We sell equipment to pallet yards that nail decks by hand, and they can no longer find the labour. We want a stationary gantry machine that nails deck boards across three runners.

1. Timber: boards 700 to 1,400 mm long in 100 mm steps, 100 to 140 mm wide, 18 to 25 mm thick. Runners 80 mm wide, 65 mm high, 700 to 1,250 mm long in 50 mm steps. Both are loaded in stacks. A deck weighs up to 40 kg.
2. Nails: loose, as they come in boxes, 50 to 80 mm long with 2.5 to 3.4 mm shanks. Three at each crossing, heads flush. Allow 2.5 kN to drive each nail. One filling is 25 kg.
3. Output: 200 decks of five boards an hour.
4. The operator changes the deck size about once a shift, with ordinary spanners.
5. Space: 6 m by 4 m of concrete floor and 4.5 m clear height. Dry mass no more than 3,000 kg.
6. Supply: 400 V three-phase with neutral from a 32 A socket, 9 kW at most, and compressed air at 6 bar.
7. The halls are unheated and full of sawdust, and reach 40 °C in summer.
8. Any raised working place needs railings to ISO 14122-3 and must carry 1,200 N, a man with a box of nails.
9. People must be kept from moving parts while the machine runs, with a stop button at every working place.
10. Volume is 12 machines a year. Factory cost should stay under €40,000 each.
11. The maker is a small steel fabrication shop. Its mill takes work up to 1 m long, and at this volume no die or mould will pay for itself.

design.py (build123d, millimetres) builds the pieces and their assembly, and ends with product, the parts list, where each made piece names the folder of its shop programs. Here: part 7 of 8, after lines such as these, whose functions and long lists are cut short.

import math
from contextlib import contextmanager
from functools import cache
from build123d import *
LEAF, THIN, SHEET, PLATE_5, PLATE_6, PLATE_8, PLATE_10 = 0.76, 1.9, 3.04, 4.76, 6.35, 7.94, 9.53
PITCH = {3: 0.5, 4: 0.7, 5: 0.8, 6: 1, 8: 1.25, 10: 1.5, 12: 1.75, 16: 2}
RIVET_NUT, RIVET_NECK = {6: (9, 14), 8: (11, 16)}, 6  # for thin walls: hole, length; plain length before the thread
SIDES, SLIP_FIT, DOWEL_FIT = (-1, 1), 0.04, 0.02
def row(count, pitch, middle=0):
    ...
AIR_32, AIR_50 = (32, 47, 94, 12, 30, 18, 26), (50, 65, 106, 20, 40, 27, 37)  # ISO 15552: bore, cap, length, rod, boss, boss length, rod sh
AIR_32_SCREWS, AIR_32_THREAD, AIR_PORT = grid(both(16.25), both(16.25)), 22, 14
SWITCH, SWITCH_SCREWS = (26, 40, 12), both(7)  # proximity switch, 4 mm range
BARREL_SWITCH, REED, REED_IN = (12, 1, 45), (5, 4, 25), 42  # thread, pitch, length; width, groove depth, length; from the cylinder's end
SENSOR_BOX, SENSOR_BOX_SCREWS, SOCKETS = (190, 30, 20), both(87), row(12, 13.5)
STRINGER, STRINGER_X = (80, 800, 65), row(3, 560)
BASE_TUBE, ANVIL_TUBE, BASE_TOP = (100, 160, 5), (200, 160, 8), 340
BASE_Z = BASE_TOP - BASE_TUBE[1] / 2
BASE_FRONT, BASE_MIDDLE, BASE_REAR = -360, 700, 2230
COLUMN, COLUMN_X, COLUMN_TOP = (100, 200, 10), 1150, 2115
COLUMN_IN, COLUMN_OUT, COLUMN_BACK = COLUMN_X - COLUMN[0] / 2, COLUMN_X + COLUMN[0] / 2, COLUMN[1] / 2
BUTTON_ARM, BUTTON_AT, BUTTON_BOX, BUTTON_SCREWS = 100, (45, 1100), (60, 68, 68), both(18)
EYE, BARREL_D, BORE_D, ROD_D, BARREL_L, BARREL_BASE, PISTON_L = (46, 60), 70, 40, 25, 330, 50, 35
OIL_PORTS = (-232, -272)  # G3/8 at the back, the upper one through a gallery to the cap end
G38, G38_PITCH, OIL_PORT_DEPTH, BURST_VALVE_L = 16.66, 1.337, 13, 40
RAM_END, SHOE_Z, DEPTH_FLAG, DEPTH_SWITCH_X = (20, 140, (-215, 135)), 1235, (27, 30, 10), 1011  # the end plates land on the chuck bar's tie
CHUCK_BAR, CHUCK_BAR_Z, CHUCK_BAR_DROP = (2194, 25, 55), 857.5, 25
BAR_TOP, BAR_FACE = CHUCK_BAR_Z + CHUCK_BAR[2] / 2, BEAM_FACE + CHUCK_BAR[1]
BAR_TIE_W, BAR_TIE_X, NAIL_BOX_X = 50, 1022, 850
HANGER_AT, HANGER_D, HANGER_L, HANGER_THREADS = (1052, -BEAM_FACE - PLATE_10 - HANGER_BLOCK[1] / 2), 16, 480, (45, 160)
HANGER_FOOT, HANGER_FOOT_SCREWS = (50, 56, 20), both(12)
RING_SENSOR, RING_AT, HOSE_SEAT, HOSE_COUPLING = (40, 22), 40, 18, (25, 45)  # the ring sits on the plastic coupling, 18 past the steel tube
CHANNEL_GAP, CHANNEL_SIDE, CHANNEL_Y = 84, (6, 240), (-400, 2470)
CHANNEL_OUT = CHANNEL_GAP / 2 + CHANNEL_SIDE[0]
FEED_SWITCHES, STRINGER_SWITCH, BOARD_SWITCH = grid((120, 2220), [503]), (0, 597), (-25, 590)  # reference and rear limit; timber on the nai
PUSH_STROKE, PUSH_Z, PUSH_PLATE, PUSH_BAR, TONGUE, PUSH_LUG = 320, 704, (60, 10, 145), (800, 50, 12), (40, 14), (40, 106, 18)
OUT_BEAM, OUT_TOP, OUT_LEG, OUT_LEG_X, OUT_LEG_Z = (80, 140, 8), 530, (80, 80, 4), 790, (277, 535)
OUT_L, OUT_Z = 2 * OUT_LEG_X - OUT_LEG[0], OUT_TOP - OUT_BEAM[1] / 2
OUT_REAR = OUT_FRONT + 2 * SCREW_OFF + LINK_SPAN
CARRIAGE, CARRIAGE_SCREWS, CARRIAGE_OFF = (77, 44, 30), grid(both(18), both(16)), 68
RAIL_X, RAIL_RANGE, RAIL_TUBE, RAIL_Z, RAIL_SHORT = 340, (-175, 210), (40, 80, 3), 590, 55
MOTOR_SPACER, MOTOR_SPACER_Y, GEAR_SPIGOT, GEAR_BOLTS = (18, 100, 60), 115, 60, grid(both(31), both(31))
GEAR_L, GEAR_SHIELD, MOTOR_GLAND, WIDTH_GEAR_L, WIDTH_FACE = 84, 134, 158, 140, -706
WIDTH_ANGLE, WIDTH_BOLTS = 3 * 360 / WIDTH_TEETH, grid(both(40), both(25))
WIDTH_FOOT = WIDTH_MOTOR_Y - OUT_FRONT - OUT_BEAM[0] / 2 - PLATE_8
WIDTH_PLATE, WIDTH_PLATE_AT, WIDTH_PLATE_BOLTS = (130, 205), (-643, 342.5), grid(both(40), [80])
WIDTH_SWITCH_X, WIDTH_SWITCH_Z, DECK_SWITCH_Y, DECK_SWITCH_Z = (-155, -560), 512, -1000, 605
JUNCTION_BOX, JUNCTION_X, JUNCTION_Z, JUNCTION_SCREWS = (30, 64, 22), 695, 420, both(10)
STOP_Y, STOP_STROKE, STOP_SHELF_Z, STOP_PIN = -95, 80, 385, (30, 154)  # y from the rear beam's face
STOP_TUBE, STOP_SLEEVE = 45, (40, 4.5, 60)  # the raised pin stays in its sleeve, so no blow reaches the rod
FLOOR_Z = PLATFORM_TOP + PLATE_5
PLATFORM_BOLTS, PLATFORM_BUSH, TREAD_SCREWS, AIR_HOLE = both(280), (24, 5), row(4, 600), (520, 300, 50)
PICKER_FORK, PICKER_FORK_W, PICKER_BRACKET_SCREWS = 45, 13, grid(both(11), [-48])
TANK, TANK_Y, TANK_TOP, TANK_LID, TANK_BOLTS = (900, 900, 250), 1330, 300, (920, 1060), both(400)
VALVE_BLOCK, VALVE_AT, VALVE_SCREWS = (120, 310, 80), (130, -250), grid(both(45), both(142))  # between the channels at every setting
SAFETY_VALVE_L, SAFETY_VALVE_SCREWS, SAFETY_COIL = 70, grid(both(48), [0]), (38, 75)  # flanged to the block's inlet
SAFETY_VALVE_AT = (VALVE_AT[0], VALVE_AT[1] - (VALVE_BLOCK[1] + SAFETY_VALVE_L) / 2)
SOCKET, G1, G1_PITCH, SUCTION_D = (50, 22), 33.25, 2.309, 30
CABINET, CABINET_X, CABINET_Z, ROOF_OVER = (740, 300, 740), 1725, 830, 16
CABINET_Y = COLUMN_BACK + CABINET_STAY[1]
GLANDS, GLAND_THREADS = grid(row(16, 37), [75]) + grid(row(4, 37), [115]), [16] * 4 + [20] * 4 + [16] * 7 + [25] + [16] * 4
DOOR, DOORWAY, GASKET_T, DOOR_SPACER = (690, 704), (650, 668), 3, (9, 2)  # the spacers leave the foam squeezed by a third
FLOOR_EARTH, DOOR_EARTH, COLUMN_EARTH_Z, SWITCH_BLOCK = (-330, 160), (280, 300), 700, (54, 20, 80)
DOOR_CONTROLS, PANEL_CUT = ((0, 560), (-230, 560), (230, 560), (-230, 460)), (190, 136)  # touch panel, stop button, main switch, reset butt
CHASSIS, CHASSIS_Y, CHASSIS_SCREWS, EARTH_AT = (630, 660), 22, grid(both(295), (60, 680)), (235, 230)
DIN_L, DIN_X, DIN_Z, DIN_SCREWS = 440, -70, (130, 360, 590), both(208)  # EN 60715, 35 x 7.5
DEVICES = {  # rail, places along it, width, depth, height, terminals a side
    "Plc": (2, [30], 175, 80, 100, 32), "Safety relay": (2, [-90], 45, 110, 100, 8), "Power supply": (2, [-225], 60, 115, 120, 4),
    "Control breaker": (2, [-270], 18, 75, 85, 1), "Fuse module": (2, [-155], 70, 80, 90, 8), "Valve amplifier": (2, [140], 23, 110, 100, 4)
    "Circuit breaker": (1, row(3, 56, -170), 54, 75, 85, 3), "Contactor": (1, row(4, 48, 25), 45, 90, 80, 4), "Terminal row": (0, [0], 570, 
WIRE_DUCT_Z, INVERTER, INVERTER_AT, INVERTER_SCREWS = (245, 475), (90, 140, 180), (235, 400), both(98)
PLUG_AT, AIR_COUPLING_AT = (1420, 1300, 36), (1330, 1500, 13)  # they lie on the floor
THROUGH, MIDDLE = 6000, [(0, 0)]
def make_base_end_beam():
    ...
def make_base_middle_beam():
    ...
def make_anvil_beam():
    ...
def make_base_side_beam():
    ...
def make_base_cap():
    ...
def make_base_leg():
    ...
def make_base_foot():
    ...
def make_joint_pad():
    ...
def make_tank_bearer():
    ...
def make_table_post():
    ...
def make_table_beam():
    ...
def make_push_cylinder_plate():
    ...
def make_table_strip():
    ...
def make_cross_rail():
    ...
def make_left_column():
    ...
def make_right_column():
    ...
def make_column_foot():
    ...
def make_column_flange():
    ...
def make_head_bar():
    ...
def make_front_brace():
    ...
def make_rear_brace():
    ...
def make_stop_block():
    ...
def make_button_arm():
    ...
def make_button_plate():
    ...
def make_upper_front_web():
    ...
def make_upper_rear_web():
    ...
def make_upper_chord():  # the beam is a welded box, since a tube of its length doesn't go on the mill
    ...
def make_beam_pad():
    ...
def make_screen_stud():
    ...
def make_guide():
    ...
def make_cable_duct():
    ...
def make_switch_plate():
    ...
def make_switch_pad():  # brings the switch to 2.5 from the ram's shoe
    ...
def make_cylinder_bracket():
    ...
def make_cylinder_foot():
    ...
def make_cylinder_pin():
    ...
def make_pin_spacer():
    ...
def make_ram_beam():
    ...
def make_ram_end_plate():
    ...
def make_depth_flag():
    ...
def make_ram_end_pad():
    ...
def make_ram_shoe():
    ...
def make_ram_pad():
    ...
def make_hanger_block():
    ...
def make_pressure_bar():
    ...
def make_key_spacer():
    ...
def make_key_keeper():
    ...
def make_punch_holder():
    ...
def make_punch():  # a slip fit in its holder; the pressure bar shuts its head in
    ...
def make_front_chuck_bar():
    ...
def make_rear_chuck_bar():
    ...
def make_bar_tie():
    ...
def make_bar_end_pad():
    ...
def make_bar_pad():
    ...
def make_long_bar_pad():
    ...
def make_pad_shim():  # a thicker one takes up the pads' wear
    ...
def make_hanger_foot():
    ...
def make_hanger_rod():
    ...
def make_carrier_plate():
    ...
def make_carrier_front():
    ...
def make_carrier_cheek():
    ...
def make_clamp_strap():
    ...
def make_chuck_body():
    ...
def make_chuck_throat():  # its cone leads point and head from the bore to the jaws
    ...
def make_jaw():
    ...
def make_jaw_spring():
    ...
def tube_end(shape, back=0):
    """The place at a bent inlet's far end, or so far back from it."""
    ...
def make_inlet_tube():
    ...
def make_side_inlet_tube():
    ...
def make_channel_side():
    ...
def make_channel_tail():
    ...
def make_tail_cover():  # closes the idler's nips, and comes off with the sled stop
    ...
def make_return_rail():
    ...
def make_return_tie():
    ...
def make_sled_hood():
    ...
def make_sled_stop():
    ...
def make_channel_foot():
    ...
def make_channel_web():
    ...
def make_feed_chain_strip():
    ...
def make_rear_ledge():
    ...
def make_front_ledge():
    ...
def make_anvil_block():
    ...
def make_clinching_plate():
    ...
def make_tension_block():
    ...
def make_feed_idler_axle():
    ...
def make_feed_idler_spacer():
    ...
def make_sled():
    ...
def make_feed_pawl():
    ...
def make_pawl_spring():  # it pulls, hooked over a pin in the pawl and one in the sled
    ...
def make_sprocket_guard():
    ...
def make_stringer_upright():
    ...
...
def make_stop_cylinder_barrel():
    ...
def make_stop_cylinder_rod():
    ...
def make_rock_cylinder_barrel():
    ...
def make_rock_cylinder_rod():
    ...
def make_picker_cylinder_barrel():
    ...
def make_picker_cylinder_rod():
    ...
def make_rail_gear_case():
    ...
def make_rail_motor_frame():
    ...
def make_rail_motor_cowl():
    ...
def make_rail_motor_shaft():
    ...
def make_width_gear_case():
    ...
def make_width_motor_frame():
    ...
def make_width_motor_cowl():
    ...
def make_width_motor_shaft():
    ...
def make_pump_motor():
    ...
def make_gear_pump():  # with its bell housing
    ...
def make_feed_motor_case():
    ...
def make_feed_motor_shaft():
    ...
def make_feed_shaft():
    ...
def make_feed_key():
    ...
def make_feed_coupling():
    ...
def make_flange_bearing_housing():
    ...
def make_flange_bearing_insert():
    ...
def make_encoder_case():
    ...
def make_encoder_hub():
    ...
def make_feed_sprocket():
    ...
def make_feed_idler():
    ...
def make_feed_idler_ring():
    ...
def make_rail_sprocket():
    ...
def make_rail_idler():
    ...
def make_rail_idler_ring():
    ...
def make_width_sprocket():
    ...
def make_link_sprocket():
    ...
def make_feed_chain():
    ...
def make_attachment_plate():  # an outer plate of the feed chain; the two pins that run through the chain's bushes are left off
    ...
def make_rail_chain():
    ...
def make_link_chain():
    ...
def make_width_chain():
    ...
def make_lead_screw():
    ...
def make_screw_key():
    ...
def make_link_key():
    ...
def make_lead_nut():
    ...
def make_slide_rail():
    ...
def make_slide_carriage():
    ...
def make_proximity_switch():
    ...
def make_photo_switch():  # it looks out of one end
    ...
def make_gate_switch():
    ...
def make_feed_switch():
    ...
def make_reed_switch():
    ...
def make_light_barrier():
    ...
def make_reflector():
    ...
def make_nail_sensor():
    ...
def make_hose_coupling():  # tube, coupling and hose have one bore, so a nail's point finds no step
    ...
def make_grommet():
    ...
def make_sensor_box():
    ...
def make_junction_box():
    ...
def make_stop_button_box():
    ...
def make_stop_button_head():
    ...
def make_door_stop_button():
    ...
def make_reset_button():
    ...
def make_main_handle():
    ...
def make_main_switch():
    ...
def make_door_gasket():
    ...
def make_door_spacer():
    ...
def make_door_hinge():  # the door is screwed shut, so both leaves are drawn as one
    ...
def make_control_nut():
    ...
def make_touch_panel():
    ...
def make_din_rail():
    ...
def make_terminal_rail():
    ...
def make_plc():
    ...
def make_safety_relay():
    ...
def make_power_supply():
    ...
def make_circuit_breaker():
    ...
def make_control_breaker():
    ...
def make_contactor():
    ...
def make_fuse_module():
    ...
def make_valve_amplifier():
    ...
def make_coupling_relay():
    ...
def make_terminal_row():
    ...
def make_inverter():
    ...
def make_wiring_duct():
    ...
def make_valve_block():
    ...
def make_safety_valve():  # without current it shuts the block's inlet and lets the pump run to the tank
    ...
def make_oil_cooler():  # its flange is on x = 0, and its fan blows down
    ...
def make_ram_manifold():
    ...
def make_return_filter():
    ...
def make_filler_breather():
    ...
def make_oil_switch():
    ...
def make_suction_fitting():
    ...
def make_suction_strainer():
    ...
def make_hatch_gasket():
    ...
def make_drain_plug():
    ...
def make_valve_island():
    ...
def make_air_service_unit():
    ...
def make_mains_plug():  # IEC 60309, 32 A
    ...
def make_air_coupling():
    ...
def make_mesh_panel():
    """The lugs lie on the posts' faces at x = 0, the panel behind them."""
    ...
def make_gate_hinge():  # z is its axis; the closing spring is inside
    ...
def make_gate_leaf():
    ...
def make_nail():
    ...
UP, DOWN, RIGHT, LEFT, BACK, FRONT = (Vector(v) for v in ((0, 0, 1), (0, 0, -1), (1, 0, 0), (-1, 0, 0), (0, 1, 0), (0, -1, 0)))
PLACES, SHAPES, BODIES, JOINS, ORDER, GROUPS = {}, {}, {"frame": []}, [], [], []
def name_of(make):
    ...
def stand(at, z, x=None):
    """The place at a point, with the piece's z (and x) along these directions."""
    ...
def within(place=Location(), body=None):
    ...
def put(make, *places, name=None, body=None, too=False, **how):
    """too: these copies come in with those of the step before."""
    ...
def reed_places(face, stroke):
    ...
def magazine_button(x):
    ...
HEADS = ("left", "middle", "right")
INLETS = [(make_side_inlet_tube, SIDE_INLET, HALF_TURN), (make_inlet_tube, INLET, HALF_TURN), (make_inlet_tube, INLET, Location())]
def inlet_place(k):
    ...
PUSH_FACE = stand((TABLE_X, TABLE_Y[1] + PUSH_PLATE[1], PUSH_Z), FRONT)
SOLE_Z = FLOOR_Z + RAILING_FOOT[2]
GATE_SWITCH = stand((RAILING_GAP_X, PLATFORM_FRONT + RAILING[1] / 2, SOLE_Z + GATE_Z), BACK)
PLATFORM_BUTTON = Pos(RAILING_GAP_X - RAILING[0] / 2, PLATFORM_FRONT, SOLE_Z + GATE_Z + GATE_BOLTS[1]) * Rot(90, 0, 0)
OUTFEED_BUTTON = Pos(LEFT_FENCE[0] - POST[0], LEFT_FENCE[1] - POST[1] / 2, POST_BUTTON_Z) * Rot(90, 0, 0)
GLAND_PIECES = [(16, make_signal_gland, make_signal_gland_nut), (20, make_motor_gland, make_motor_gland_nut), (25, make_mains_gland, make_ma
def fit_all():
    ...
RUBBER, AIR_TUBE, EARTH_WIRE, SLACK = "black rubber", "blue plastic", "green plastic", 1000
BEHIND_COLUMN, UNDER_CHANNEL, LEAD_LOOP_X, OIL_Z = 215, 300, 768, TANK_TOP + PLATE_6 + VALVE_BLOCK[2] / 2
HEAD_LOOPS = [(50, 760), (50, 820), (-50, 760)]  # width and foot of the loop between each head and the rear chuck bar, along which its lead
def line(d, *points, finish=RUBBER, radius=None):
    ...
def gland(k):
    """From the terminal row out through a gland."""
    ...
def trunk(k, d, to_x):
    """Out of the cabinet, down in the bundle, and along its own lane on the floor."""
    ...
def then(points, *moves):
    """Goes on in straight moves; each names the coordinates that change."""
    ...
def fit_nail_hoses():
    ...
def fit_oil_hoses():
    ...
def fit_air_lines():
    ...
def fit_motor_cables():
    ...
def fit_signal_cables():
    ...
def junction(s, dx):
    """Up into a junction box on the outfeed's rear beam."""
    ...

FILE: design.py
def fit_outfeed_leads():
    back = OUT_REAR + OUT_BEAM[0] / 2
    line(8, *then(trunk(3, 8, JUNCTION_X), dict(y=back + 70), dict(x=OUT_LEG_X), dict(z=junction(1, 0)[0][2]), dict(x=JUNCTION_X + 6, y=back + 20)), *junction(1, 6))
    line(8, *then(junction(1, -6)[::-1], dict(y=back + 10), dict(z=OUT_Z), dict(x=SENSOR_BOX[0] / 2)))
    for x, socket in zip(WIDTH_SWITCH_X, SOCKETS):
        line(4, *then([(x, back + SWITCH[2] / 2, WIDTH_SWITCH_Z - SWITCH[1] / 2)], dict(z=OUT_Z - 50), dict(x=socket, y=back + 60, z=OUT_Z), dict(y=back + SENSOR_BOX[2] - 5)))
    for reed, socket in zip(reed_places(Pos(0, back - OUT_BEAM[0] + STOP_Y, STOP_SHELF_Z - STOP_TUBE), STOP_STROKE), SOCKETS[9:]):
        line(3, *then([tuple(reed.position + RIGHT)], dict(x=socket), dict(y=back - 60), dict(z=375), dict(y=back + 60), dict(z=OUT_Z), dict(y=back + SENSOR_BOX[2] - 5)))
    eye = (RAIL_X - (RAIL_TUBE[0] + SWITCH[2]) / 2, DECK_SWITCH_Y)
    line(4, (*eye, DECK_SWITCH_Z - SWITCH[1] / 2, "right rail"), (*eye, 380, "right rail"), *then([(SOCKETS[-1], eye[1] + 100, 380)], dict(z=OUT_Z), dict(y=back + SENSOR_BOX[2] - 5)), radius=60)


def fit_infeed_leads():
    face, tail = BASE_MIDDLE - BASE_TUBE[0] / 2, CHANNEL_GAP / 2 + BARREL_SWITCH[2]
    line(8, *then(trunk(13, 8, 118), dict(y=face - 10), dict(z=BASE_Z), dict(x=SENSOR_BOX[0] / 2)))
    leads = [then([(-CHANNEL_OUT - SWITCH[2] / 2, BOARD_SWITCH[0], BOARD_SWITCH[1] - SWITCH[1] / 2)], dict(z=420))]
    leads += [then([(tail, *at)], dict(x=tail + 16 + 6 * k), dict(z=440 + 20 * k)) for k, at in enumerate((STRINGER_SWITCH, *FEED_SWITCHES))]
    leads += [then([tuple(reed.position + RIGHT)], dict(x=185 + 5 * k), dict(z=545)) for k, reed in enumerate(reed_places(PUSH_FACE, PUSH_STROKE))]
    for k, (lead, socket) in enumerate(zip(leads, SOCKETS[:1] + SOCKETS[7:])):
        line(4, *then(lead, dict(y=face - 70 - 6 * k), dict(z=BASE_Z + 40), dict(x=socket, z=BASE_Z), dict(y=face - SENSOR_BOX[2] + 5)), radius=14)


def fit_head_leads():
    def plug_in(n):
        return [(NAIL_BOX_X + SOCKETS[n], BAR_FACE + y, CHUCK_BAR_Z, "chuck bar") for y in (32 + 3 * n, SENSOR_BOX[2] - 5)]

    home = [(NAIL_BOX_X + SENSOR_BOX[0] / 2 + x, BAR_FACE + SENSOR_BOX[2] / 2, CHUCK_BAR_Z, "chuck bar") for x in (45, 0)]
    line(8, *then(gland(1), dict(z=600), dict(x=home[0][0]), dict(y=home[0][1])), *home)
    for n in range(9):
        h, k = divmod(n, 3)
        ring, head = Pos(STRINGER_X[h], 0, 0) * inlet_place(k) * tube_end(INLETS[k][1], RING_SENSOR[1] / 2 - RING_AT) * INLETS[k][2], f"{HEADS[h]} head"
        outlet = ring * Rot(0, 0, (0, 90, 0)[k])  # the middle ring stands next to the ram, so its lead leaves sideways
        lead, x, y = [(outlet * Pos(0, RING_SENSOR[0] / 2 + off, 0)).position for off in (0, 14)], STRINGER_X[h] + (-70, -55, 55)[k], plug_in(n)[0][1]
        wide, foot = HEAD_LOOPS[h]
        tied = then([(x + wide, y, foot)], dict(y=BAR_FACE + 1.5, z=row(9, 3, CHUCK_BAR_Z)[n]), dict(x=NAIL_BOX_X - 140), dict(x=NAIL_BOX_X - 110, y=y, z=CHUCK_BAR_Z))
        line(3, *[(*p, head) for p in (*lead, (x, -45, BAR_TOP + 70), (x, y, BAR_TOP + 35), (x, y, foot))], *[(*p, "chuck bar") for p in tied], *plug_in(n), radius=12)
    for n, s in enumerate(SIDES, 9):  # the loops let the outer channels be moved
        x, y = plug_in(n)[0][:2]
        loop = then([(s * (STRINGER_X[2] + CHANNEL_GAP / 2 + BARREL_SWITCH[2]), *STRINGER_SWITCH)], dict(x=s * 685), dict(y=y, z=450), dict(x=s * LEAD_LOOP_X))
        tied = [(at, BAR_FACE + 3.5, CHUCK_BAR_Z - 22, "chuck bar") for at in (-LEAD_LOOP_X, NAIL_BOX_X - 140) if s < 0]
        line(7, *loop, *tied, (LEAD_LOOP_X, y, 815, "chuck bar"), (x, y, 815, "chuck bar"), *plug_in(n))
    lead = then([(DEPTH_SWITCH_X - SWITCH[0] / 2, 0, BAR_TOP + SWITCH[2] / 2)], dict(x=970), dict(y=plug_in(11)[0][1]), dict(x=plug_in(11)[0][0]))
    line(4, *[(*p, "chuck bar") for p in lead], *plug_in(11), radius=14)


def fit_safety_cables():
    def entry(button):
        return [tuple((button * Pos(-BUTTON_BOX[0] / 2, -BUTTON_BOX[1] / 2 - drop, 0)).position) for drop in (60, 0)]

    top = TANK_TOP + PLATE_6 + VALVE_BLOCK[2] + SAFETY_COIL[1]
    line(7, *then(trunk(16, 7, 470), dict(y=TANK_Y + SAFETY_VALVE_AT[1] - 25), dict(z=OIL_Z - 15), dict(x=SAFETY_VALVE_AT[0] + 68), dict(z=top + 50),
                  dict(x=SAFETY_VALVE_AT[0] + 20, y=TANK_Y + SAFETY_VALVE_AT[1]), dict(z=top)))
    line(9, *then(trunk(17, 9, -165), dict(y=OUT_REAR + 70), dict(z=360), dict(x=-580, z=322), dict(x=-680, z=340)), *junction(-1, 6))
    x, y, _ = entry(OUTFEED_BUTTON)[0]
    line(6, *then(junction(-1, -6)[::-1], dict(y=OUT_REAR + 110), dict(x=-OUT_LEG_X), dict(z=3), dict(x=x - 40), dict(y=y + 150), dict(x=x, y=y, z=300)), entry(OUTFEED_BUTTON)[1])
    left, right = [then(entry(magazine_button(x))[::-1], dict(x=x + 80 * s), dict(z=OIL_Z + 12), dict(y=1270)) for s, x in zip((1, -1), STRINGER_X[::2])]
    line(6, *then(trunk(18, 6, right[-1][0] + 20), dict(y=1220), dict(z=right[-1][2])), *right[::-1])
    line(6, *left, *right[::-1])
    x, y, _ = entry(PLATFORM_BUTTON)[0]
    line(6, *then(gland(19), dict(z=500), dict(x=1245), dict(z=COLUMN_TOP - 40), dict(x=AIR_HOLE[0], y=AIR_HOLE[1]), dict(z=FLOOR_Z + 50), dict(x=x), dict(y=y + 30), dict(z=SOLE_Z + 650)),
         *entry(PLATFORM_BUTTON))
    line(4, *[tuple((GATE_SWITCH * Pos(-SWITCH[0] / 2 - off, 0, SWITCH[2] / 2)).position) for off in (0, 30)], *entry(PLATFORM_BUTTON))


def fit_cabinet_wires():
    def front(name, n=0):
        rail, places, _, deep = DEVICES[name][:4]
        return (places[n], CHASSIS_Y + PLATE_5 + deep, DIN_Z[rail])

    inside = CABINET[1] + DOOR_SPACER[1]
    panel, button, main, reset = [(x, inside + THIN - deep, z) for (x, z), deep in zip(DOOR_CONTROLS, (36, 45, SWITCH_BLOCK[2], 45))]
    inverter, earth = (INVERTER_AT[0], CHASSIS_Y + PLATE_5 + INVERTER[1], INVERTER_AT[1] - 40), (EARTH_AT[0], CHASSIS_Y + PLATE_5 + 6, EARTH_AT[1])
    terminal = [(x, *front("Terminal row")[1:]) for x, _ in GLANDS]
    breaker, contactor = [front("Circuit breaker", n) for n in range(3)], [front("Contactor", n) for n in range(4)]
    plc, relay, supply, fuses, amplifier = (front(name) for name in ("Plc", "Safety relay", "Power supply", "Fuse module", "Valve amplifier"))
    couplers = [front("Coupling relay", n) for n in range(3)]
    looms = [(8, terminal[15], main, *breaker), (8, breaker[0], *contactor[:2], terminal[6]), (6, breaker[1], inverter, *terminal[4:6]), (6, breaker[2], *contactor[2:], terminal[7]),
             (5, breaker[0], front("Control breaker"), supply, fuses, relay, plc, panel), (4, reset, button, relay, terminal[2], terminal[9], *terminal[16:]), (4, relay, contactor[0], plc, inverter),
             (6, plc, *terminal[:2], terminal[3], terminal[8], terminal[10], *terminal[12:14]), (4, relay, couplers[0], plc, amplifier, couplers[1], terminal[11]), (4, fuses, couplers[2], terminal[14])]
    with within(Pos(CABINET_X, CABINET_Y, CABINET_Z)):
        for n, (d, *ends) in enumerate(looms):
            for a, b in zip(ends, ends[1:]):
                lean, level = 7 if a[0] < b[0] else -7, min(a[1], b[1]) + 30 if a[1] == b[1] else 190 + 3 * n
                line(d, *then([(a[0] - lean, *a[1:])], dict(y=level), dict(x=b[0] + lean, z=b[2]), dict(y=b[1])), radius=3.5 * d)
        x, y, z = terminal[15]
        line(4, *then([earth], dict(y=110), dict(x=x, z=z + 10), dict(y=y)), finish=EARTH_WIRE)
        line(4, *then([(DOOR_EARTH[0], inside - 6, DOOR_EARTH[1])], dict(y=230), dict(x=x, z=z - 10), dict(y=y)), finish=EARTH_WIRE)
        line(4, *then([(*FLOOR_EARTH, 12)], dict(z=z - 10), dict(x=terminal[0][0]), dict(y=y)), finish=EARTH_WIRE)
    line(5, *then([(CABINET_X + FLOOR_EARTH[0], CABINET_Y + FLOOR_EARTH[1], CABINET_Z - 6)], dict(z=COLUMN_EARTH_Z), dict(y=150), dict(x=COLUMN_X), dict(y=COLUMN_BACK + 6)), finish=EARTH_WIRE)


def fit_lines():
    put(make_mains_plug, stand(PLUG_AT, BACK))
    put(make_air_coupling, stand(AIR_COUPLING_AT, BACK))
    for fit in (fit_nail_hoses, fit_oil_hoses, fit_air_lines, fit_motor_cables, fit_signal_cables, fit_outfeed_leads, fit_infeed_leads, fit_head_leads, fit_safety_cables, fit_cabinet_wires):
        fit()


# ==== Parts list
S235, S355, C45, CHROMOLY, TOOL_STEEL, ALUMINIUM = "mild steel S235", "structural steel S355", "steel C45", "alloy steel 42CrMo4", "tool steel O1", "aluminium 6063-T6"
GREEN, YELLOW, GREY, BLACK, ZINC, BLACKENED = "#3f5523 paint", "#dcae14 paint", "#aaa798 paint", "black paint", "zinc steel", "blackened steel"
BRIGHT, GALVANISED = "bright steel", "galvanised steel"
MADE = {
    (S355, GREEN): """base_end_beam base_middle_beam anvil_beam base_side_beam base_leg joint_pad left_column right_column column_flange head_bar upper_front_web upper_rear_web upper_chord
        ram_beam ram_end_plate depth_flag""",
    (S235, GREEN): """base_cap base_foot tank_bearer table_post table_beam push_cylinder_plate column_foot front_brace rear_brace button_arm button_plate beam_pad screen_stud cabinet_arm
        outfeed_front_beam outfeed_rear_beam outfeed_leg leg_cap leg_clamp_pad tie_tube tie_plate platform_front_tube platform_rear_tube platform_side_tube platform_middle_tube
        platform_bush guard_lug outrigger ladder_lug outlet_strip railing_sole railing_foot railing_post rear_railing_bar front_railing_bar end_railing_bar
        landing_beam landing_ledge gate_post rear_kick_plate end_kick_plate landing_kick_plate front_kick_plate
        tank_trough tank_end tank_baffle tank_socket tank_lid tank_hatch""",
    (S235, ZINC): """cable_duct switch_plate switch_pad cylinder_bracket cylinder_foot pin_spacer hanger_block bar_tie hanger_foot hanger_rod carrier_plate carrier_front carrier_cheek
        inlet_tube side_inlet_tube feed_idler_spacer stringer_upright shaft_bracket lantern_tube lantern_foot lantern_flange push_bar push_tongue push_lug
        magazine_bracket magazine_upright back_stop magazine_carrier rod_eye board_gate leg_insert leg_foot centre_plate screw_block cable_rail sprocket_housing rail_idler_spacer
        width_motor_plate width_guard width_guard_side stop_sleeve stop_back_plate stop_cheek stop_shelf stop_guide corner_plate stand_cheek stand_foot rock_lug nail_track comb_rib funnel_bar
        outlet_tube picker_bracket hopper_floor hopper_side hopper_baffle hopper_grid_rod hopper_boss cabinet_chassis barrier_foot barrier_pole
        stop_block pad_shim sled_stop tail_cover sled_hood rear_upright upright_liner gate_blade screen_post screen_spacer lane_gate funnel_tube""",
    (S235, BRIGHT): "cross_rail key_spacer key_keeper front_chuck_bar rear_chuck_bar magazine_bar magazine_rod gate_rod",
    (S235, GALVANISED): """channel_side channel_tail channel_foot channel_web rear_ledge front_ledge anvil_block tension_block return_rail return_tie
        rail_tube motor_spacer motor_plate ramp_plate nut_plate saddle idler_cheek switch_flag""",
    (S235, BLACK): "ram_shoe sprocket_guard link_guard link_guard_side pump_skid skid_tie skid_post skid_head cabinet_stay",
    (S235, YELLOW): "fence_post fence_end_post post_foot post_rib",
    (S235, GREY): "cabinet_shell cabinet_floor cabinet_roof chassis_stud door_frame cabinet_door",
    (C45, ZINC): "feed_idler_axle rail_idler_axle stop_pin punch_holder",
    (C45, BRIGHT): "guide",
    (CHROMOLY, ZINC): "cylinder_pin clamp_strap",
    (CHROMOLY, BRIGHT): "pressure_bar",
    (CHROMOLY, BLACKENED): "chuck_body chuck_throat feed_pawl",
    (TOOL_STEEL, BLACKENED): "jaw",
    ("wear steel 450 HB", BLACKENED): "picker_bar",
    (TOOL_STEEL, "ground steel"): "punch clinching_plate",
    ("spring steel", BLACKENED): "jaw_spring pawl_spring hold_down",
    ("cast iron", BLACKENED): "sled",
    ("phosphor bronze", "bronze"): "ram_pad ram_end_pad bar_pad long_bar_pad bar_end_pad",
    ("HDPE", "black plastic"): "table_strip feed_chain_strip rail_chain_strip rail_return_strip",
    ("PC", "clear"): "infeed_screen",
    ("acetal (POM)", "white plastic"): "screw_steady",
    (ALUMINIUM, "aluminium"): "ladder_stile ladder_bush ladder_tread handrail handrail_stay",
    ("aluminium 5052-H32", "aluminium"): "floor_plate landing_plate",
}
PIECES = {folder.replace("_", " ").capitalize(): {"folder": folder, "material": material, "finish": finish} for (material, finish), folders in MADE.items() for folder in folders.split()}


def thread(d, start, end, male=False, pitch=None):
    return {"male": male, "d": d, "pitch": pitch or PITCH[d], "from": list(start), "to": list(end)}


def face_threads(d, at, top, depth):
    return [thread(d, (*p, top), (*p, top - depth)) for p in at]


def buy(what, *parts):
    """One unit as sold: each part is (function, material, finish, grams) and its threads."""
    for make, material, finish, grams, *threads in parts:
        PIECES[name_of(make)] = {"bought": what, "material": material, "finish": finish, "grams": grams, **({"threads": threads} if threads else {})}


PIECES["Hold down"]["flexible"] = True
PIECES["Hanger rod"]["threads"] = [thread(HANGER_D, (0, 0, 0), (0, 0, HANGER_THREADS[0]), True), thread(HANGER_D, (0, 0, HANGER_L), (0, 0, HANGER_L - HANGER_THREADS[1]), True)]
PIECES["Hanger foot"]["threads"] = face_threads(HANGER_D, MIDDLE, HANGER_FOOT[2], HANGER_FOOT[2])
PIECES["Rod nut"], PIECES["Nose nut"] = {"bought": "ISO4035 M10x1.25"}, {"bought": "ISO4035 M16x1.5"}
AIR_ROD_THREAD = thread(10, (0, 0, AIR_32[6]), (0, 0, AIR_32[6] + AIR_32_THREAD), True, 1.25)
buy("hydraulic cylinder 40/25 x 180, cushioned, jacketed barrel, screwed rod eye with lock nut, for 25 mm pins, G3/8, 160 bar",
    (make_ram_cylinder_barrel, "steel", "chrome", 5800, *[thread(G38, (0, BARREL_D / 2, z), (0, BARREL_D / 2 - OIL_PORT_DEPTH, z), pitch=G38_PITCH) for z in OIL_PORTS]),
    (make_ram_cylinder_rod, "steel, hard chromed", "chrome", 2800))
buy("hose burst valve G3/8, shuts at 11 L/min", (make_burst_valve, "steel", ZINC, 120, thread(G38, (0, 0, 0), (0, 0, 2 - OIL_PORT_DEPTH), True, G38_PITCH)))
buy("lock pin 16 x 180 with T handle", (make_lock_pin, "steel", ZINC, 400))
buy("grease nipple DIN 71412 A, M6", (make_grease_nipple, "steel", ZINC, 3, thread(6, (0, 0, 0), (0, 0, -5.5), True)))
buy("ribbed rod sleeve 70/38 x 195, NBR, split with a zip", (make_rod_sleeve, "rubber NBR", "black rubber", 450))
buy("ISO air cylinder 32 x 320, cushioned, magnetic piston, 483 N at 6 bar", (make_push_cylinder_barrel, "aluminium", "aluminium", 1050, *face_threads(6, AIR_32_SCREWS, 0, 16)), (make_push_cylinder_rod, "steel", "chrome", 380, AIR_ROD_THREAD))
buy("ISO air cylinder 32 x 80 with a 45 stop tube, magnetic piston, 483 N at 6 bar", (make_stop_cylinder_barrel, "aluminium", "aluminium", 680, *face_threads(6, AIR_32_SCREWS, 0, 16)), (make_stop_cylinder_rod, "steel", "chrome", 220, AIR_ROD_THREAD))
buy("ISO air cylinder 50 x 200 with swivel flange and rod eye, 1178 N at 6 bar", (make_rock_cylinder_barrel, "aluminium", "aluminium", 1700), (make_rock_cylinder_rod, "steel", "chrome", 900))
buy("single-acting round air cylinder 16 x 20 with rod fork, 121 N at 6 bar", (make_picker_cylinder_barrel, "aluminium", "aluminium", 70, thread(16, (0, 0, 0), (0, 0, 16), True, 1.5)),
    (make_picker_cylinder_rod, "stainless steel", "chrome", 30, thread(5, (PICKER_FORK_W / 2, 0, PICKER_FORK), (-PICKER_FORK_W / 2, 0, PICKER_FORK))))
buy("three-phase motor with in-line gearbox, frame 71, 0.37 kW, 15:1, 91 rpm, 36 N m, 230/400 V", (make_rail_gear_case, "aluminium", "aluminium", 3600, *face_threads(8, GEAR_BOLTS, 0, 16)),
    (make_rail_motor_frame, "aluminium", "#5b554c paint", 5300), (make_rail_motor_cowl, "mild steel", ZINC, 250), (make_rail_motor_shaft, C45, "steel", 390))
buy("three-phase motor with in-line gearbox, frame 63, 0.25 kW, 12:1, 114 rpm, 20 N m, 230/400 V",
    (make_width_gear_case, "aluminium", "aluminium", 3400, *[thread(8, *[(z, y - WIDTH_FOOT, WIDTH_FACE - WIDTH_PLATE_AT[0] + x) for y in (0, 18)]) for x, z in WIDTH_BOLTS]),
    (make_width_motor_frame, "aluminium", "#4a4a48 paint", 4200), (make_width_motor_cowl, "mild steel", ZINC, 200), (make_width_motor_shaft, C45, "steel", 175))
buy("hydraulic pump set: IEC 132M motor 7.5 kW 400 V 15 A, bell housing, coupling and 45 cm3 gear pump", (make_pump_motor, "aluminium", "#1d3552 paint", 52000), (make_gear_pump, "cast iron", "dark grey paint", 14000))
buy("orbital hydraulic motor 160 cm3, SAE A flange, shaft 25, 125 N m at 55 bar", (make_feed_motor_case, "cast iron", "grey paint", 7000), (make_feed_motor_shaft, "steel", "steel", 400))
buy("keyed shafting 40 h9, keyway 12, cut to 2760", (make_feed_shaft, C45, "steel", 25900))
buy("parallel key DIN 6885 B 12 x 8 x 36", (make_feed_key, C45, "steel", 27))
buy("parallel key DIN 6885 B 5 x 5 x 20", (make_screw_key, C45, "steel", 4))
buy("parallel key DIN 6885 B 6 x 6 x 20", (make_link_key, C45, "steel", 6))
buy("rigid sleeve coupling, keyed bores 40 and 25", (make_feed_coupling, "steel", BLACKENED, 2000, thread(8, (32.5, 0, -25), (23.3, 0, -25))))
buy("two-bolt flange ball bearing, bore 40, with set screw, 29 kN", (make_flange_bearing_housing, "cast iron", "dark grey paint", 1000), (make_flange_bearing_insert, "bearing steel", "steel", 640, thread(8, (0, 28, 44), (0, 20, 44))))
buy("hollow-shaft incremental encoder, bore 40, 2048 pulses, 24 V", (make_encoder_case, "aluminium", "aluminium", 600), (make_encoder_hub, "stainless steel", "steel", 400, thread(8, (0, 28, 103), (0, 20, 103))))
buy("sprocket 16B-1, 15 teeth, bore 40, keyway 12", (make_feed_sprocket, C45, "steel", 1650, thread(8, (35, 0, 24), (23.3, 0, 24))))
buy("sprocket 10B-1, 15 teeth, bore 25, keyway 8, hub 51", (make_rail_sprocket, C45, "steel", 520, thread(6, (25.5, 0, 17), (15.8, 0, 17))))
buy("sprocket 08B-1, 13 teeth, bore 15, keyway 5", (make_width_sprocket, C45, "steel", 250, thread(6, (18.5, 0, 17), (9.8, 0, 17))))
buy("sprocket 08B-1, 13 teeth, bore 20, keyway 6", (make_link_sprocket, C45, "steel", 220, thread(6, (18.5, 0, 17), (12.8, 0, 17))))
buy("idler sprocket 16B-1, 15 teeth, on a sealed ball bearing 20 x 47 x 14", (make_feed_idler, C45, "steel", 1200), (make_feed_idler_ring, "bearing steel", "steel", 45))
buy("idler sprocket 10B-1, 15 teeth, on a sealed ball bearing 20 x 47 x 14", (make_rail_idler, C45, "steel", 320), (make_rail_idler_ring, "bearing steel", "steel", 45))
buy("roller chain 16B-1, straight plates, 225 pitches, with one straight two-hole attachment link", (make_feed_chain, "steel", "grey steel", 16000), (make_attachment_plate, "steel", "grey steel", 50))
buy("roller chain 10B-1, straight plates, 277 pitches", (make_rail_chain, "steel", "steel", 4400))
buy("roller chain 08B-1, straight plates, 185 pitches", (make_link_chain, "steel", "grey steel", 1700))

buy("roller chain 08B-1, straight plates, 41 pitches", (make_width_chain, "steel", "grey steel", 400))
buy("lead screw Tr20 x 4, left and right hand, 1544 long with machined ends, a plain keyed middle and two flange nuts", (make_lead_screw, C45, "steel", 3100), (make_lead_nut, "bronze", "bronze", 330))
buy("profile rail and carriage 20, 600 long, holes at 140, 17.8 kN", (make_slide_rail, "bearing steel", "ground steel", 1330), (make_slide_carriage, "bearing steel", "ground steel", 300, *face_threads(5, CARRIAGE_SCREWS, CARRIAGE[2], 9)))
buy("flanged sintered bronze bush 16 x 22 x 16", (make_pivot_bush, "sintered bronze", "bronze", 25))
buy("flanged sintered bronze bush 15 x 21 x 20", (make_screw_bush, "sintered bronze", "bronze", 28))
buy("sintered bronze bush 10 x 16 x 16", (make_punch_bush, "sintered bronze", "bronze", 13))
buy("shoulder screw ISO 7379 16 x 20, M12", (make_shoulder_screw, "steel", BLACKENED, 85, thread(12, (0, 0, 0), (0, 0, -18), True)))
buy("large washer ISO 7093 for M12", (make_pin_washer, "steel", ZINC, 22))
for size, make_rivet_nut in ((6, make_small_rivet_nut), (8, make_large_rivet_nut)):
    buy(f"blind rivet nut M{size}, knurled, flush head", (make_rivet_nut, "steel", ZINC, size - 2, thread(size, (0, 0, -RIVET_NECK), (0, 0, -RIVET_NUT[size][1]))))
buy("push-in hose coupling with collet clip, tube 16 to hose 13", (make_hose_coupling, "PA6", "black plastic", 10))
buy("rubber grommet for a 50 hole in 5 plate", (make_grommet, "rubber EPDM", "black rubber", 12))
buy("self-adhesive foam gasket, EPDM, 3 thick, cut to the door", (make_door_gasket, "foam", "black rubber", 25))
buy("spacer washer 4.5 x 9 x 2", (make_door_spacer, "steel", ZINC, 1))
buy("screw-on cabinet hinge 64 x 50, offset 4", (make_door_hinge, "zinc", "chrome", 80))
buy("self-adhesive prism reflector 40 x 40", (make_reflector, "acrylic", "grey plastic", 8))
buy("wedge anchor M12 for concrete, with nut and washer", (make_floor_anchor, "steel", ZINC, 50))
buy("square tube plug 60 x 60", (make_frame_plug, "LDPE", "black plastic", 22))
buy("square tube plug 60 x 60 with cable hole 36", (make_cable_plug, "LDPE", "black plastic", 17))
buy("square tube plug 40 x 40", (make_railing_plug, "LDPE", "black plastic", 11))
buy("square tube plug 50 x 50", (make_post_plug, "LDPE", "black plastic", 16))
buy("inductive proximity switch, block 40 x 26 x 12, 24 V PNP", (make_proximity_switch, "PBT", "black plastic", 30))
buy("diffuse photoelectric switch, block 40 x 26 x 12, 24 V PNP", (make_photo_switch, "PBT", "black plastic", 30))
buy("capacitive proximity switch M12 x 1 with lock nut, for wood and metal, flush, 24 V PNP",
    (make_feed_switch, "brass", "chrome", 30, thread(BARREL_SWITCH[0], (0, 0, 0), (0, 0, CHANNEL_SIDE[0]), True, BARREL_SWITCH[1])))
buy("reed switch with a clamp for the cylinder's groove, 24 V", (make_reed_switch, "PA6", "black plastic", 2))
buy("coded safety switch for a gate, block 40 x 26 x 12, two channels, 24 V", (make_gate_switch, "PBT", "yellow plastic", 30))
buy("cable junction box 64 x 30 x 22", (make_junction_box, "PC", "grey plastic", 45))
buy("ring terminal (cable lug) M6, crimped to the earth wire", (make_earth_lug, "copper", "copper", 1))
buy("retro-reflective safety light barrier, two outputs, 24 V", (make_light_barrier, "aluminium", "black plastic", 250))
buy("inductive ring sensor with tube clip, bore 25, 24 V PNP", (make_nail_sensor, "PBT", "black plastic", 35))
buy("sensor distribution box, 12 x M8, 24 V", (make_sensor_box, "PBT", "black plastic", 160))
buy("emergency stop station, 40 mm head, 2 NC, 24 V", (make_stop_button_box, "PC", "black plastic", 150), (make_stop_button_head, "PA6", "red plastic", 30))
buy("emergency stop button 22 mm, 40 mm head, 2 NC, 24 V", (make_door_stop_button, "PA6", "red plastic", 70, thread(22, (0, 0, 0), (0, 0, -45), True, 1)))
buy("reset push button 22 mm, 1 NO, 24 V", (make_reset_button, "PA6", "blue plastic", 35, thread(22, (0, 0, 0), (0, 0, -45), True, 1)))
buy("main switch 3-pole 400 V 40 A, with a clip for its handle", (make_main_switch, "PA6 V0", "grey plastic", 160))
buy("padlockable rotary handle, 22 mm mounting", (make_main_handle, "PA6", "red plastic", 60, thread(22, (0, 0, 0), (0, 0, -60), True, 1)))
buy("panel nut M22 x 1", (make_control_nut, "PA6", "black plastic", 3, thread(22, (0, 0, 0), (0, 0, 6), pitch=1)))
buy("touch panel 7 inch, 24 V 10 W, with a panel clip at each corner", (make_touch_panel, "PC-ABS", "dark grey plastic", 800))
buy("DIN rail EN 60715 35 x 7.5, 440 long", (make_din_rail, "steel", ZINC, 150))
buy("DIN rail EN 60715 35 x 7.5, 620 long", (make_terminal_rail, "steel", ZINC, 215))
buy("PLC, 32 inputs, 16 outputs, analogue output, fast counter, 24 V, DIN rail clip", (make_plc, "PC-ABS V0", "dark grey plastic", 530))
buy("safety relay, six two-channel inputs, four safety contacts, manual reset, 24 V, DIN rail clip", (make_safety_relay, "PA6 V0", "yellow plastic", 300))
buy("power supply 230 V to 24 V 20 A, DIN rail clip", (make_power_supply, "aluminium", "aluminium", 1000))
buy("electronic fuse module 24 V, eight channels of 1 to 6 A, DIN rail clip", (make_fuse_module, "PA6 V0", "grey plastic", 200))
buy("proportional valve amplifier, +-10 V in, two coils of 2 A, 24 V, DIN rail clip", (make_valve_amplifier, "PA6 V0", "grey plastic", 140))
buy("solid-state coupling relay 24 V 5 A, DIN rail clip", (make_coupling_relay, "PA6 V0", "grey plastic", 60))
buy("motor circuit breaker 3-pole 400 V, DIN rail clip", (make_circuit_breaker, "PA6 V0", "white plastic", 350))
buy("miniature circuit breaker 1-pole 230 V 10 A, DIN rail clip", (make_control_breaker, "PA6 V0", "white plastic", 120))
buy("contactor 3-pole 400 V 18 A, coil 24 V, DIN rail clip", (make_contactor, "PA6 V0", "grey plastic", 400))
buy("row of 57 two-deck terminal blocks 6 mm2, each with an earth terminal and its DIN rail clip", (make_terminal_row, "PA6 V0", "grey plastic", 1500))
buy("frequency inverter 400 V 1.1 kW with safe torque off", (make_inverter, "PC-ABS V0", "dark grey plastic", 1500))
buy("slotted wiring duct 40 x 40, 440 long", (make_wiring_duct, "PVC", "grey plastic", 140))
for size, make_gland, make_lock_nut in GLAND_PIECES:
    buy(f"cable gland M{size} x 1.5", (make_gland, "PA6", "black plastic", size - 8, thread(size, (0, 0, 0), (0, 0, -10), True, 1.5)))
    buy(f"gland lock nut M{size} x 1.5", (make_lock_nut, "PA6", "black plastic", 2, thread(size, (0, 0, 0), (0, 0, 5), pitch=1.5)))
buy("hydraulic valve block: relief valve set to 55 bar, unloading compensator, NG10 4/3 and NG6 proportional solenoid valves 24 V", (make_valve_block, "steel", BLACKENED, 28000))
buy("hydraulic safety shut-off and dump valve, two monitored spools, 80 L/min, 24 V", (make_safety_valve, "steel", BLACKENED, 6000))
buy("air-blast oil cooler 80 W/K with bypass, fan 24 V 70 W", (make_oil_cooler, "aluminium", BLACK, 6500))
buy("hydraulic manifold, five outlet pairs G3/8, with load-holding valve", (make_ram_manifold, "steel", ZINC, 9000))
buy("tank-top return filter 130 L/min, 10 micron", (make_return_filter, "aluminium", "aluminium", 1200))
buy("tank filler breather with strainer", (make_filler_breather, "steel", "chrome", 350))
buy("oil level and temperature switch 24 V", (make_oil_switch, "aluminium", "aluminium", 350))
buy("hose tail G1 for 32 mm suction hose", (make_suction_fitting, "steel", ZINC, 210, thread(G1, (0, 0, 0), (0, 0, -16), True, G1_PITCH)))
buy("suction strainer G1, 125 micron", (make_suction_strainer, "steel", ZINC, 450, thread(G1, (0, 0, 0), (0, 0, -16), True, G1_PITCH)))
buy("NBR gasket, 3 thick, cut to the hatch", (make_hatch_gasket, "rubber NBR", "black rubber", 130))
buy("hexagon screw plug G1", (make_drain_plug, "steel", ZINC, 240, thread(G1, (0, 0, 0), (0, 0, -16), True, G1_PITCH)))
buy("pneumatic valve island: dump valve and four 5/2 solenoid valves 24 V with exhaust throttles", (make_valve_island, "aluminium", "grey plastic", 1300))
buy("air filter regulator G1/4 with gauge and pressure switch", (make_air_service_unit, "aluminium", "grey plastic", 700))
buy("industrial mains plug 400 V 32 A, 3P+N+E", (make_mains_plug, "PA6", "red plastic", 280))
buy("air quick coupling, 7.2 bore, for 12 mm hose", (make_air_coupling, "brass", "brass", 150))
buy("machine guard mesh panel 950 x 1900, mesh 50 x 30, with lugs", (make_mesh_panel, "steel", BLACK, 11500))
buy("self-closing safety gate for a 500 opening, with spring hinge and the switch's actuator", (make_gate_hinge, "steel", YELLOW, 1700), (make_gate_leaf, "steel", YELLOW, 2300))
buy("pallet nail 3.1 x 70", (make_nail, "steel", "steel", 4))
buy("sawn pine board 1200 x 140 x 22", (make_deck_board, "pine", "pine", 1850))
buy("sawn pine stringer 800 x 80 x 65", (make_stringer, "pine", "pine", 2080))
PIECES["Deck board"]["prop"] = PIECES["Stringer"]["prop"] = PIECES["Nail"]["prop"] = True
STANDARD = {"Hex bolt": "ISO4017", "Cap screw": "ISO4762", "Countersunk screw": "ISO10642", "Set screw": "ISO4026", "Nut": "ISO4032", "Washer": "ISO7089", "Dowel": "ISO2338"}


def listed(name):
    kind, _, size = name.rpartition(" ")
    return PIECES.get(name) or {"bought": f"{STANDARD[kind]} {size}"}


if __name__ == "__main__":
    fit_all()
    assembly = Compound(children=[
        *[place * make_base_end_beam() for place in PLACES["Base end beam"]],  # Base end beam
        *[place * make_base_side_beam() for place in PLACES["Base side beam"]],  # Base side beam
        *[place * make_anvil_beam() for place in PLACES["Anvil beam"]],  # Anvil beam
        *[place * make_base_middle_beam() for place in PLACES["Base middle beam"]],  # Base middle beam
        *[place * make_tank_bearer() for place in PLACES["Tank bearer"]],  # Tank bearer
        *[place * make_base_cap() for place in PLACES["Base cap"]],  # Base cap
        *[place * make_base_leg() for place in PLACES["Base leg"]],  # Base leg
        *[place * make_base_foot() for place in PLACES["Base foot"]],  # Base foot
        *[place * make_joint_pad() for place in PLACES["Joint pad"]],  # Joint pad
        *[place * make_table_post() for place in PLACES["Table post"]],  # Table post
        *[place * make_table_beam() for place in PLACES["Table beam"]],  # Table beam
        *[place * make_push_cylinder_plate() for place in PLACES["Push cylinder plate"]],  # Push cylinder plate
        *[place * make_floor_anchor() for place in PLACES["Floor anchor"]],  # Floor anchor
        *[place * make_large_rivet_nut() for place in PLACES["Large rivet nut"]],  # Large rivet nut
        *[place * make_cross_rail() for place in PLACES["Cross rail"]],  # Cross rail
        *[place * make_table_strip() for place in PLACES["Table strip"]],  # Table strip
        *[place * make_sensor_box() for place in PLACES["Sensor box"]],  # Sensor box
        *[place * make_lock_pin() for place in PLACES["Lock pin"]],  # Lock pin
        *[place * make_tank_trough() for place in PLACES["Tank trough"]],  # Tank trough
        *[place * make_tank_baffle() for place in PLACES["Tank baffle"]],  # Tank baffle
        *[place * make_tank_end() for place in PLACES["Tank end"]],  # Tank end
        *[place * make_tank_socket() for place in PLACES["Tank socket"]],  # Tank socket
        *[place * make_tank_lid() for place in PLACES["Tank lid"]],  # Tank lid
        *[place * make_suction_fitting() for place in PLACES["Suction fitting"]],  # Suction fitting
        *[place * make_drain_plug() for place in PLACES["Drain plug"]],  # Drain plug
        *[place * make_suction_strainer() for place in PLACES["Suction strainer"]],  # Suction strainer
        *[place * make_hatch_gasket() for place in PLACES["Hatch gasket"]],  # Hatch gasket
        *[place * make_tank_hatch() for place in PLACES["Tank hatch"]],  # Tank hatch
        *[place * make_valve_block() for place in PLACES["Valve block"]],  # Valve block
        *[place * make_safety_valve() for place in PLACES["Safety valve"]],  # Safety valve
        *[place * make_return_filter() for place in PLACES["Return filter"]],  # Return filter
        *[place * make_filler_breather() for place in PLACES["Filler breather"]],  # Filler breather
        *[place * make_oil_switch() for place in PLACES["Oil switch"]],  # Oil switch
        *[place * make_oil_cooler() for place in PLACES["Oil cooler"]],  # Oil cooler
        *[place * make_pump_skid() for place in PLACES["Pump skid"]],  # Pump skid
        *[place * make_skid_tie() for place in PLACES["Skid tie"]],  # Skid tie
        *[place * make_skid_post() for place in PLACES["Skid post"]],  # Skid post
        *[place * make_skid_head() for place in PLACES["Skid head"]],  # Skid head
        *[place * make_pump_motor() for place in PLACES["Pump motor"]],  # Pump motor
        *[place * make_gear_pump() for place in PLACES["Gear pump"]],  # Gear pump
        *[place * make_left_column() for place in PLACES["Left column"]],  # Left column
        *[place * make_column_foot() for place in PLACES["Column foot"]],  # Column foot
        *[place * make_column_flange() for place in PLACES["Column flange"]],  # Column flange
        *[place * make_head_bar() for place in PLACES["Head bar"]],  # Head bar
        *[place * make_front_brace() for place in PLACES["Front brace"]],  # Front brace
        *[place * make_rear_brace() for place in PLACES["Rear brace"]],  # Rear brace
        *[place * make_button_arm() for place in PLACES["Button arm"]],  # Button arm
        *[place * make_button_plate() for place in PLACES["Button plate"]],  # Button plate
        *[place * make_guide() for place in PLACES["Guide"]],  # Guide
        *[place * make_stop_block() for place in PLACES["Stop block"]],  # Stop block
        *[place * make_cable_duct() for place in PLACES["Cable duct"]],  # Cable duct
        *[place * make_right_column() for place in PLACES["Right column"]],  # Right column
        *[place * make_cabinet_arm() for place in PLACES["Cabinet arm"]],  # Cabinet arm
        *[place * make_upper_rear_web() for place in PLACES["Upper rear web"]],  # Upper rear web
        *[place * make_upper_chord() for place in PLACES["Upper chord"]],  # Upper chord
        *[place * make_upper_front_web() for place in PLACES["Upper front web"]],  # Upper front web
        *[place * make_beam_pad() for place in PLACES["Beam pad"]],  # Beam pad
        *[place * make_screen_stud() for place in PLACES["Screen stud"]],  # Screen stud
        *[place * make_channel_web() for place in PLACES["Channel web"]],  # Channel web
        *[place * make_channel_side() for place in PLACES["Channel side"]],  # Channel side
        *[place * make_anvil_block() for place in PLACES["Anvil block"]],  # Anvil block
        *[place * make_front_ledge() for place in PLACES["Front ledge"]],  # Front ledge
        *[place * make_rear_ledge() for place in PLACES["Rear ledge"]],  # Rear ledge
        *[place * make_channel_foot() for place in PLACES["Channel foot"]],  # Channel foot
        *[place * make_return_tie() for place in PLACES["Return tie"]],  # Return tie
        *[place * make_return_rail() for place in PLACES["Return rail"]],  # Return rail
        *[place * make_channel_tail() for place in PLACES["Channel tail"]],  # Channel tail
        *[place * make_tension_block() for place in PLACES["Tension block"]],  # Tension block
        *[place * make_clinching_plate() for place in PLACES["Clinching plate"]],  # Clinching plate
        *[place * make_feed_chain_strip() for place in PLACES["Feed chain strip"]],  # Feed chain strip
        *[place * make_sled() for place in PLACES["Sled"]],  # Sled
        *[place * make_feed_pawl() for place in PLACES["Feed pawl"]],  # Feed pawl
        *[place * make_pawl_spring() for place in PLACES["Pawl spring"]],  # Pawl spring
        *[place * make_feed_idler() for place in PLACES["Feed idler"]],  # Feed idler
        *[place * make_feed_idler_ring() for place in PLACES["Feed idler ring"]],  # Feed idler ring
        *[place * make_feed_idler_spacer() for place in PLACES["Feed idler spacer"]],  # Feed idler spacer
        *[place * make_feed_idler_axle() for place in PLACES["Feed idler axle"]],  # Feed idler axle
        *[place * make_sled_stop() for place in PLACES["Sled stop"]],  # Sled stop
        *[place * make_tail_cover() for place in PLACES["Tail cover"]],  # Tail cover
        *[place * make_stringer_upright() for place in PLACES["Stringer upright"]],  # Stringer upright
        *[place * make_upright_liner() for place in PLACES["Upright liner"]],  # Upright liner
        *[place * make_rear_upright() for place in PLACES["Rear upright"]],  # Rear upright
        *[place * make_sled_hood() for place in PLACES["Sled hood"]],  # Sled hood
        *[place * make_feed_switch() for place in PLACES["Feed switch"]],  # Feed switch
        *[place * make_stop_button_box() for place in PLACES["Stop button box"]],  # Stop button box
        *[place * make_stop_button_head() for place in PLACES["Stop button head"]],  # Stop button head
        *[place * make_flange_bearing_housing() for place in PLACES["Flange bearing housing"]],  # Flange bearing housing
        *[place * make_flange_bearing_insert() for place in PLACES["Flange bearing insert"]],  # Flange bearing insert
        *[place * make_feed_sprocket() for place in PLACES["Feed sprocket"]],  # Feed sprocket
        *[place * make_feed_key() for place in PLACES["Feed key"]],  # Feed key
        *[place * make_photo_switch() for place in PLACES["Photo switch"]],  # Photo switch
        *[place * make_feed_shaft() for place in PLACES["Feed shaft"]],  # Feed shaft
        *[place * make_shaft_bracket() for place in PLACES["Shaft bracket"]],  # Shaft bracket
        *[place * make_encoder_case() for place in PLACES["Encoder case"]],  # Encoder case
        *[place * make_encoder_hub() for place in PLACES["Encoder hub"]],  # Encoder hub
        *[place * make_feed_coupling() for place in PLACES["Feed coupling"]],  # Feed coupling
        *[place * make_lantern_foot() for place in PLACES["Lantern foot"]],  # Lantern foot
        *[place * make_lantern_tube() for place in PLACES["Lantern tube"]],  # Lantern tube
        *[place * make_lantern_flange() for place in PLACES["Lantern flange"]],  # Lantern flange
        *[place * make_feed_motor_case() for place in PLACES["Feed motor case"]],  # Feed motor case
        *[place * make_feed_motor_shaft() for place in PLACES["Feed motor shaft"]],  # Feed motor shaft
        *[place * make_feed_chain() for place in PLACES["Feed chain"]],  # Feed chain
        *[place * make_attachment_plate() for place in PLACES["Attachment plate"]],  # Attachment plate
        *[place * make_sprocket_guard() for place in PLACES["Sprocket guard"]],  # Sprocket guard
        *[place * make_front_chuck_bar() for place in PLACES["Front chuck bar"]],  # Front chuck bar
        *[place * make_bar_tie() for place in PLACES["Bar tie"]],  # Bar tie
        *[place * make_bar_end_pad() for place in PLACES["Bar end pad"]],  # Bar end pad
        *[place * make_bar_pad() for place in PLACES["Bar pad"]],  # Bar pad
        *[place * make_hanger_foot() for place in PLACES["Hanger foot"]],  # Hanger foot
        *[place * make_proximity_switch() for place in PLACES["Proximity switch"]],  # Proximity switch
        *[place * make_rear_chuck_bar() for place in PLACES["Rear chuck bar"]],  # Rear chuck bar
        *[place * make_pad_shim() for place in PLACES["Pad shim"]],  # Pad shim
        *[place * make_long_bar_pad() for place in PLACES["Long bar pad"]],  # Long bar pad
        *[place * make_grease_nipple() for place in PLACES["Grease nipple"]],  # Grease nipple
        *[place * make_carrier_plate() for place in PLACES["Carrier plate"]],  # Carrier plate
        *[place * make_carrier_cheek() for place in PLACES["Carrier cheek"]],  # Carrier cheek
        *[place * make_carrier_front() for place in PLACES["Carrier front"]],  # Carrier front
        *[place * make_chuck_body() for place in PLACES["Chuck body"]],  # Chuck body
        *[place * make_chuck_throat() for place in PLACES["Chuck throat"]],  # Chuck throat
        *[place * make_punch_bush() for place in PLACES["Punch bush"]],  # Punch bush
        *[place * make_jaw_spring() for place in PLACES["Jaw spring"]],  # Jaw spring
        *[place * make_jaw() for place in PLACES["Jaw"]],  # Jaw
        *[place * make_side_inlet_tube() for place in PLACES["Side inlet tube"]],  # Side inlet tube
        *[place * make_inlet_tube() for place in PLACES["Inlet tube"]],  # Inlet tube
        *[place * make_hose_coupling() for place in PLACES["Hose coupling"]],  # Hose coupling
        *[place * make_nail_sensor() for place in PLACES["Nail sensor"]],  # Nail sensor
        *[place * make_clamp_strap() for place in PLACES["Clamp strap"]],  # Clamp strap
        *[place * make_ram_beam() for place in PLACES["Ram beam"]],  # Ram beam
        *[place * make_ram_end_plate() for place in PLACES["Ram end plate"]],  # Ram end plate
        *[place * make_depth_flag() for place in PLACES["Depth flag"]],  # Depth flag
        *[place * make_ram_end_pad() for place in PLACES["Ram end pad"]],  # Ram end pad
        *[place * make_pressure_bar() for place in PLACES["Pressure bar"]],  # Pressure bar
        *[place * make_punch_holder() for place in PLACES["Punch holder"]],  # Punch holder
        *[place * make_punch() for place in PLACES["Punch"]],  # Punch
        *[place * make_key_spacer() for place in PLACES["Key spacer"]],  # Key spacer
        *[place * make_key_keeper() for place in PLACES["Key keeper"]],  # Key keeper
        *[place * make_ram_shoe() for place in PLACES["Ram shoe"]],  # Ram shoe
        *[place * make_ram_pad() for place in PLACES["Ram pad"]],  # Ram pad
        *[place * make_hanger_block() for place in PLACES["Hanger block"]],  # Hanger block
        *[place * make_hanger_rod() for place in PLACES["Hanger rod"]],  # Hanger rod
        *[place * make_cylinder_bracket() for place in PLACES["Cylinder bracket"]],  # Cylinder bracket
        *[place * make_cylinder_foot() for place in PLACES["Cylinder foot"]],  # Cylinder foot
        *[place * make_ram_cylinder_barrel() for place in PLACES["Ram cylinder barrel"]],  # Ram cylinder barrel
        *[place * make_ram_cylinder_rod() for place in PLACES["Ram cylinder rod"]],  # Ram cylinder rod
        *[place * make_pin_spacer() for place in PLACES["Pin spacer"]],  # Pin spacer
        *[place * make_cylinder_pin() for place in PLACES["Cylinder pin"]],  # Cylinder pin
        *[place * make_pin_washer() for place in PLACES["Pin washer"]],  # Pin washer
        *[place * make_rod_sleeve() for place in PLACES["Rod sleeve"]],  # Rod sleeve
        *[place * make_burst_valve() for place in PLACES["Burst valve"]],  # Burst valve
        *[place * make_ram_manifold() for place in PLACES["Ram manifold"]],  # Ram manifold
        *[place * make_switch_plate() for place in PLACES["Switch plate"]],  # Switch plate
        *[place * make_switch_pad() for place in PLACES["Switch pad"]],  # Switch pad
        *[place * make_push_cylinder_barrel() for place in PLACES["Push cylinder barrel"]],  # Push cylinder barrel
        *[place * make_push_cylinder_rod() for place in PLACES["Push cylinder rod"]],  # Push cylinder rod
        *[place * make_reed_switch() for place in PLACES["Reed switch"]],  # Reed switch
        *[place * make_rod_nut() for place in PLACES["Rod nut"]],  # Rod nut
        *[place * make_push_bar() for place in PLACES["Push bar"]],  # Push bar
        *[place * make_push_tongue() for place in PLACES["Push tongue"]],  # Push tongue
        *[place * make_push_lug() for place in PLACES["Push lug"]],  # Push lug
        *[place * make_magazine_bracket() for place in PLACES["Magazine bracket"]],  # Magazine bracket
        *[place * make_screen_post() for place in PLACES["Screen post"]],  # Screen post
        *[place * make_infeed_screen() for place in PLACES["Infeed screen"]],  # Infeed screen
        *[place * make_magazine_bar() for place in PLACES["Magazine bar"]],  # Magazine bar
        *[place * make_magazine_upright() for place in PLACES["Magazine upright"]],  # Magazine upright
        *[place * make_magazine_carrier() for place in PLACES["Magazine carrier"]],  # Magazine carrier
        *[place * make_rod_eye() for place in PLACES["Rod eye"]],  # Rod eye
        *[place * make_back_stop() for place in PLACES["Back stop"]],  # Back stop
        *[place * make_board_gate() for place in PLACES["Board gate"]],  # Board gate
        *[place * make_gate_blade() for place in PLACES["Gate blade"]],  # Gate blade
        *[place * make_magazine_rod() for place in PLACES["Magazine rod"]],  # Magazine rod
        *[place * make_gate_rod() for place in PLACES["Gate rod"]],  # Gate rod
        *[place * make_screen_spacer() for place in PLACES["Screen spacer"]],  # Screen spacer
        *[place * make_hold_down() for place in PLACES["Hold down"]],  # Hold down
        *[place * make_outfeed_rear_beam() for place in PLACES["Outfeed rear beam"]],  # Outfeed rear beam
        *[place * make_outfeed_leg() for place in PLACES["Outfeed leg"]],  # Outfeed leg
        *[place * make_leg_cap() for place in PLACES["Leg cap"]],  # Leg cap
        *[place * make_leg_clamp_pad() for place in PLACES["Leg clamp pad"]],  # Leg clamp pad
        *[place * make_guard_lug() for place in PLACES["Guard lug"]],  # Guard lug
        *[place * make_leg_foot() for place in PLACES["Leg foot"]],  # Leg foot
        *[place * make_leg_insert() for place in PLACES["Leg insert"]],  # Leg insert
        *[place * make_slide_rail() for place in PLACES["Slide rail"]],  # Slide rail
        *[place * make_slide_carriage() for place in PLACES["Slide carriage"]],  # Slide carriage
        *[place * make_outfeed_front_beam() for place in PLACES["Outfeed front beam"]],  # Outfeed front beam
        *[place * make_tie_tube() for place in PLACES["Tie tube"]],  # Tie tube
        *[place * make_tie_plate() for place in PLACES["Tie plate"]],  # Tie plate
        *[place * make_frame_plug() for place in PLACES["Frame plug"]],  # Frame plug
        *[place * make_cable_plug() for place in PLACES["Cable plug"]],  # Cable plug
        *[place * make_cable_rail() for place in PLACES["Cable rail"]],  # Cable rail
        *[place * make_junction_box() for place in PLACES["Junction box"]],  # Junction box
        *[place * make_lead_screw() for place in PLACES["Lead screw"]],  # Lead screw
        *[place * make_screw_steady() for place in PLACES["Screw steady"]],  # Screw steady
        *[place * make_link_key() for place in PLACES["Link key"]],  # Link key
        *[place * make_link_sprocket() for place in PLACES["Link sprocket"]],  # Link sprocket
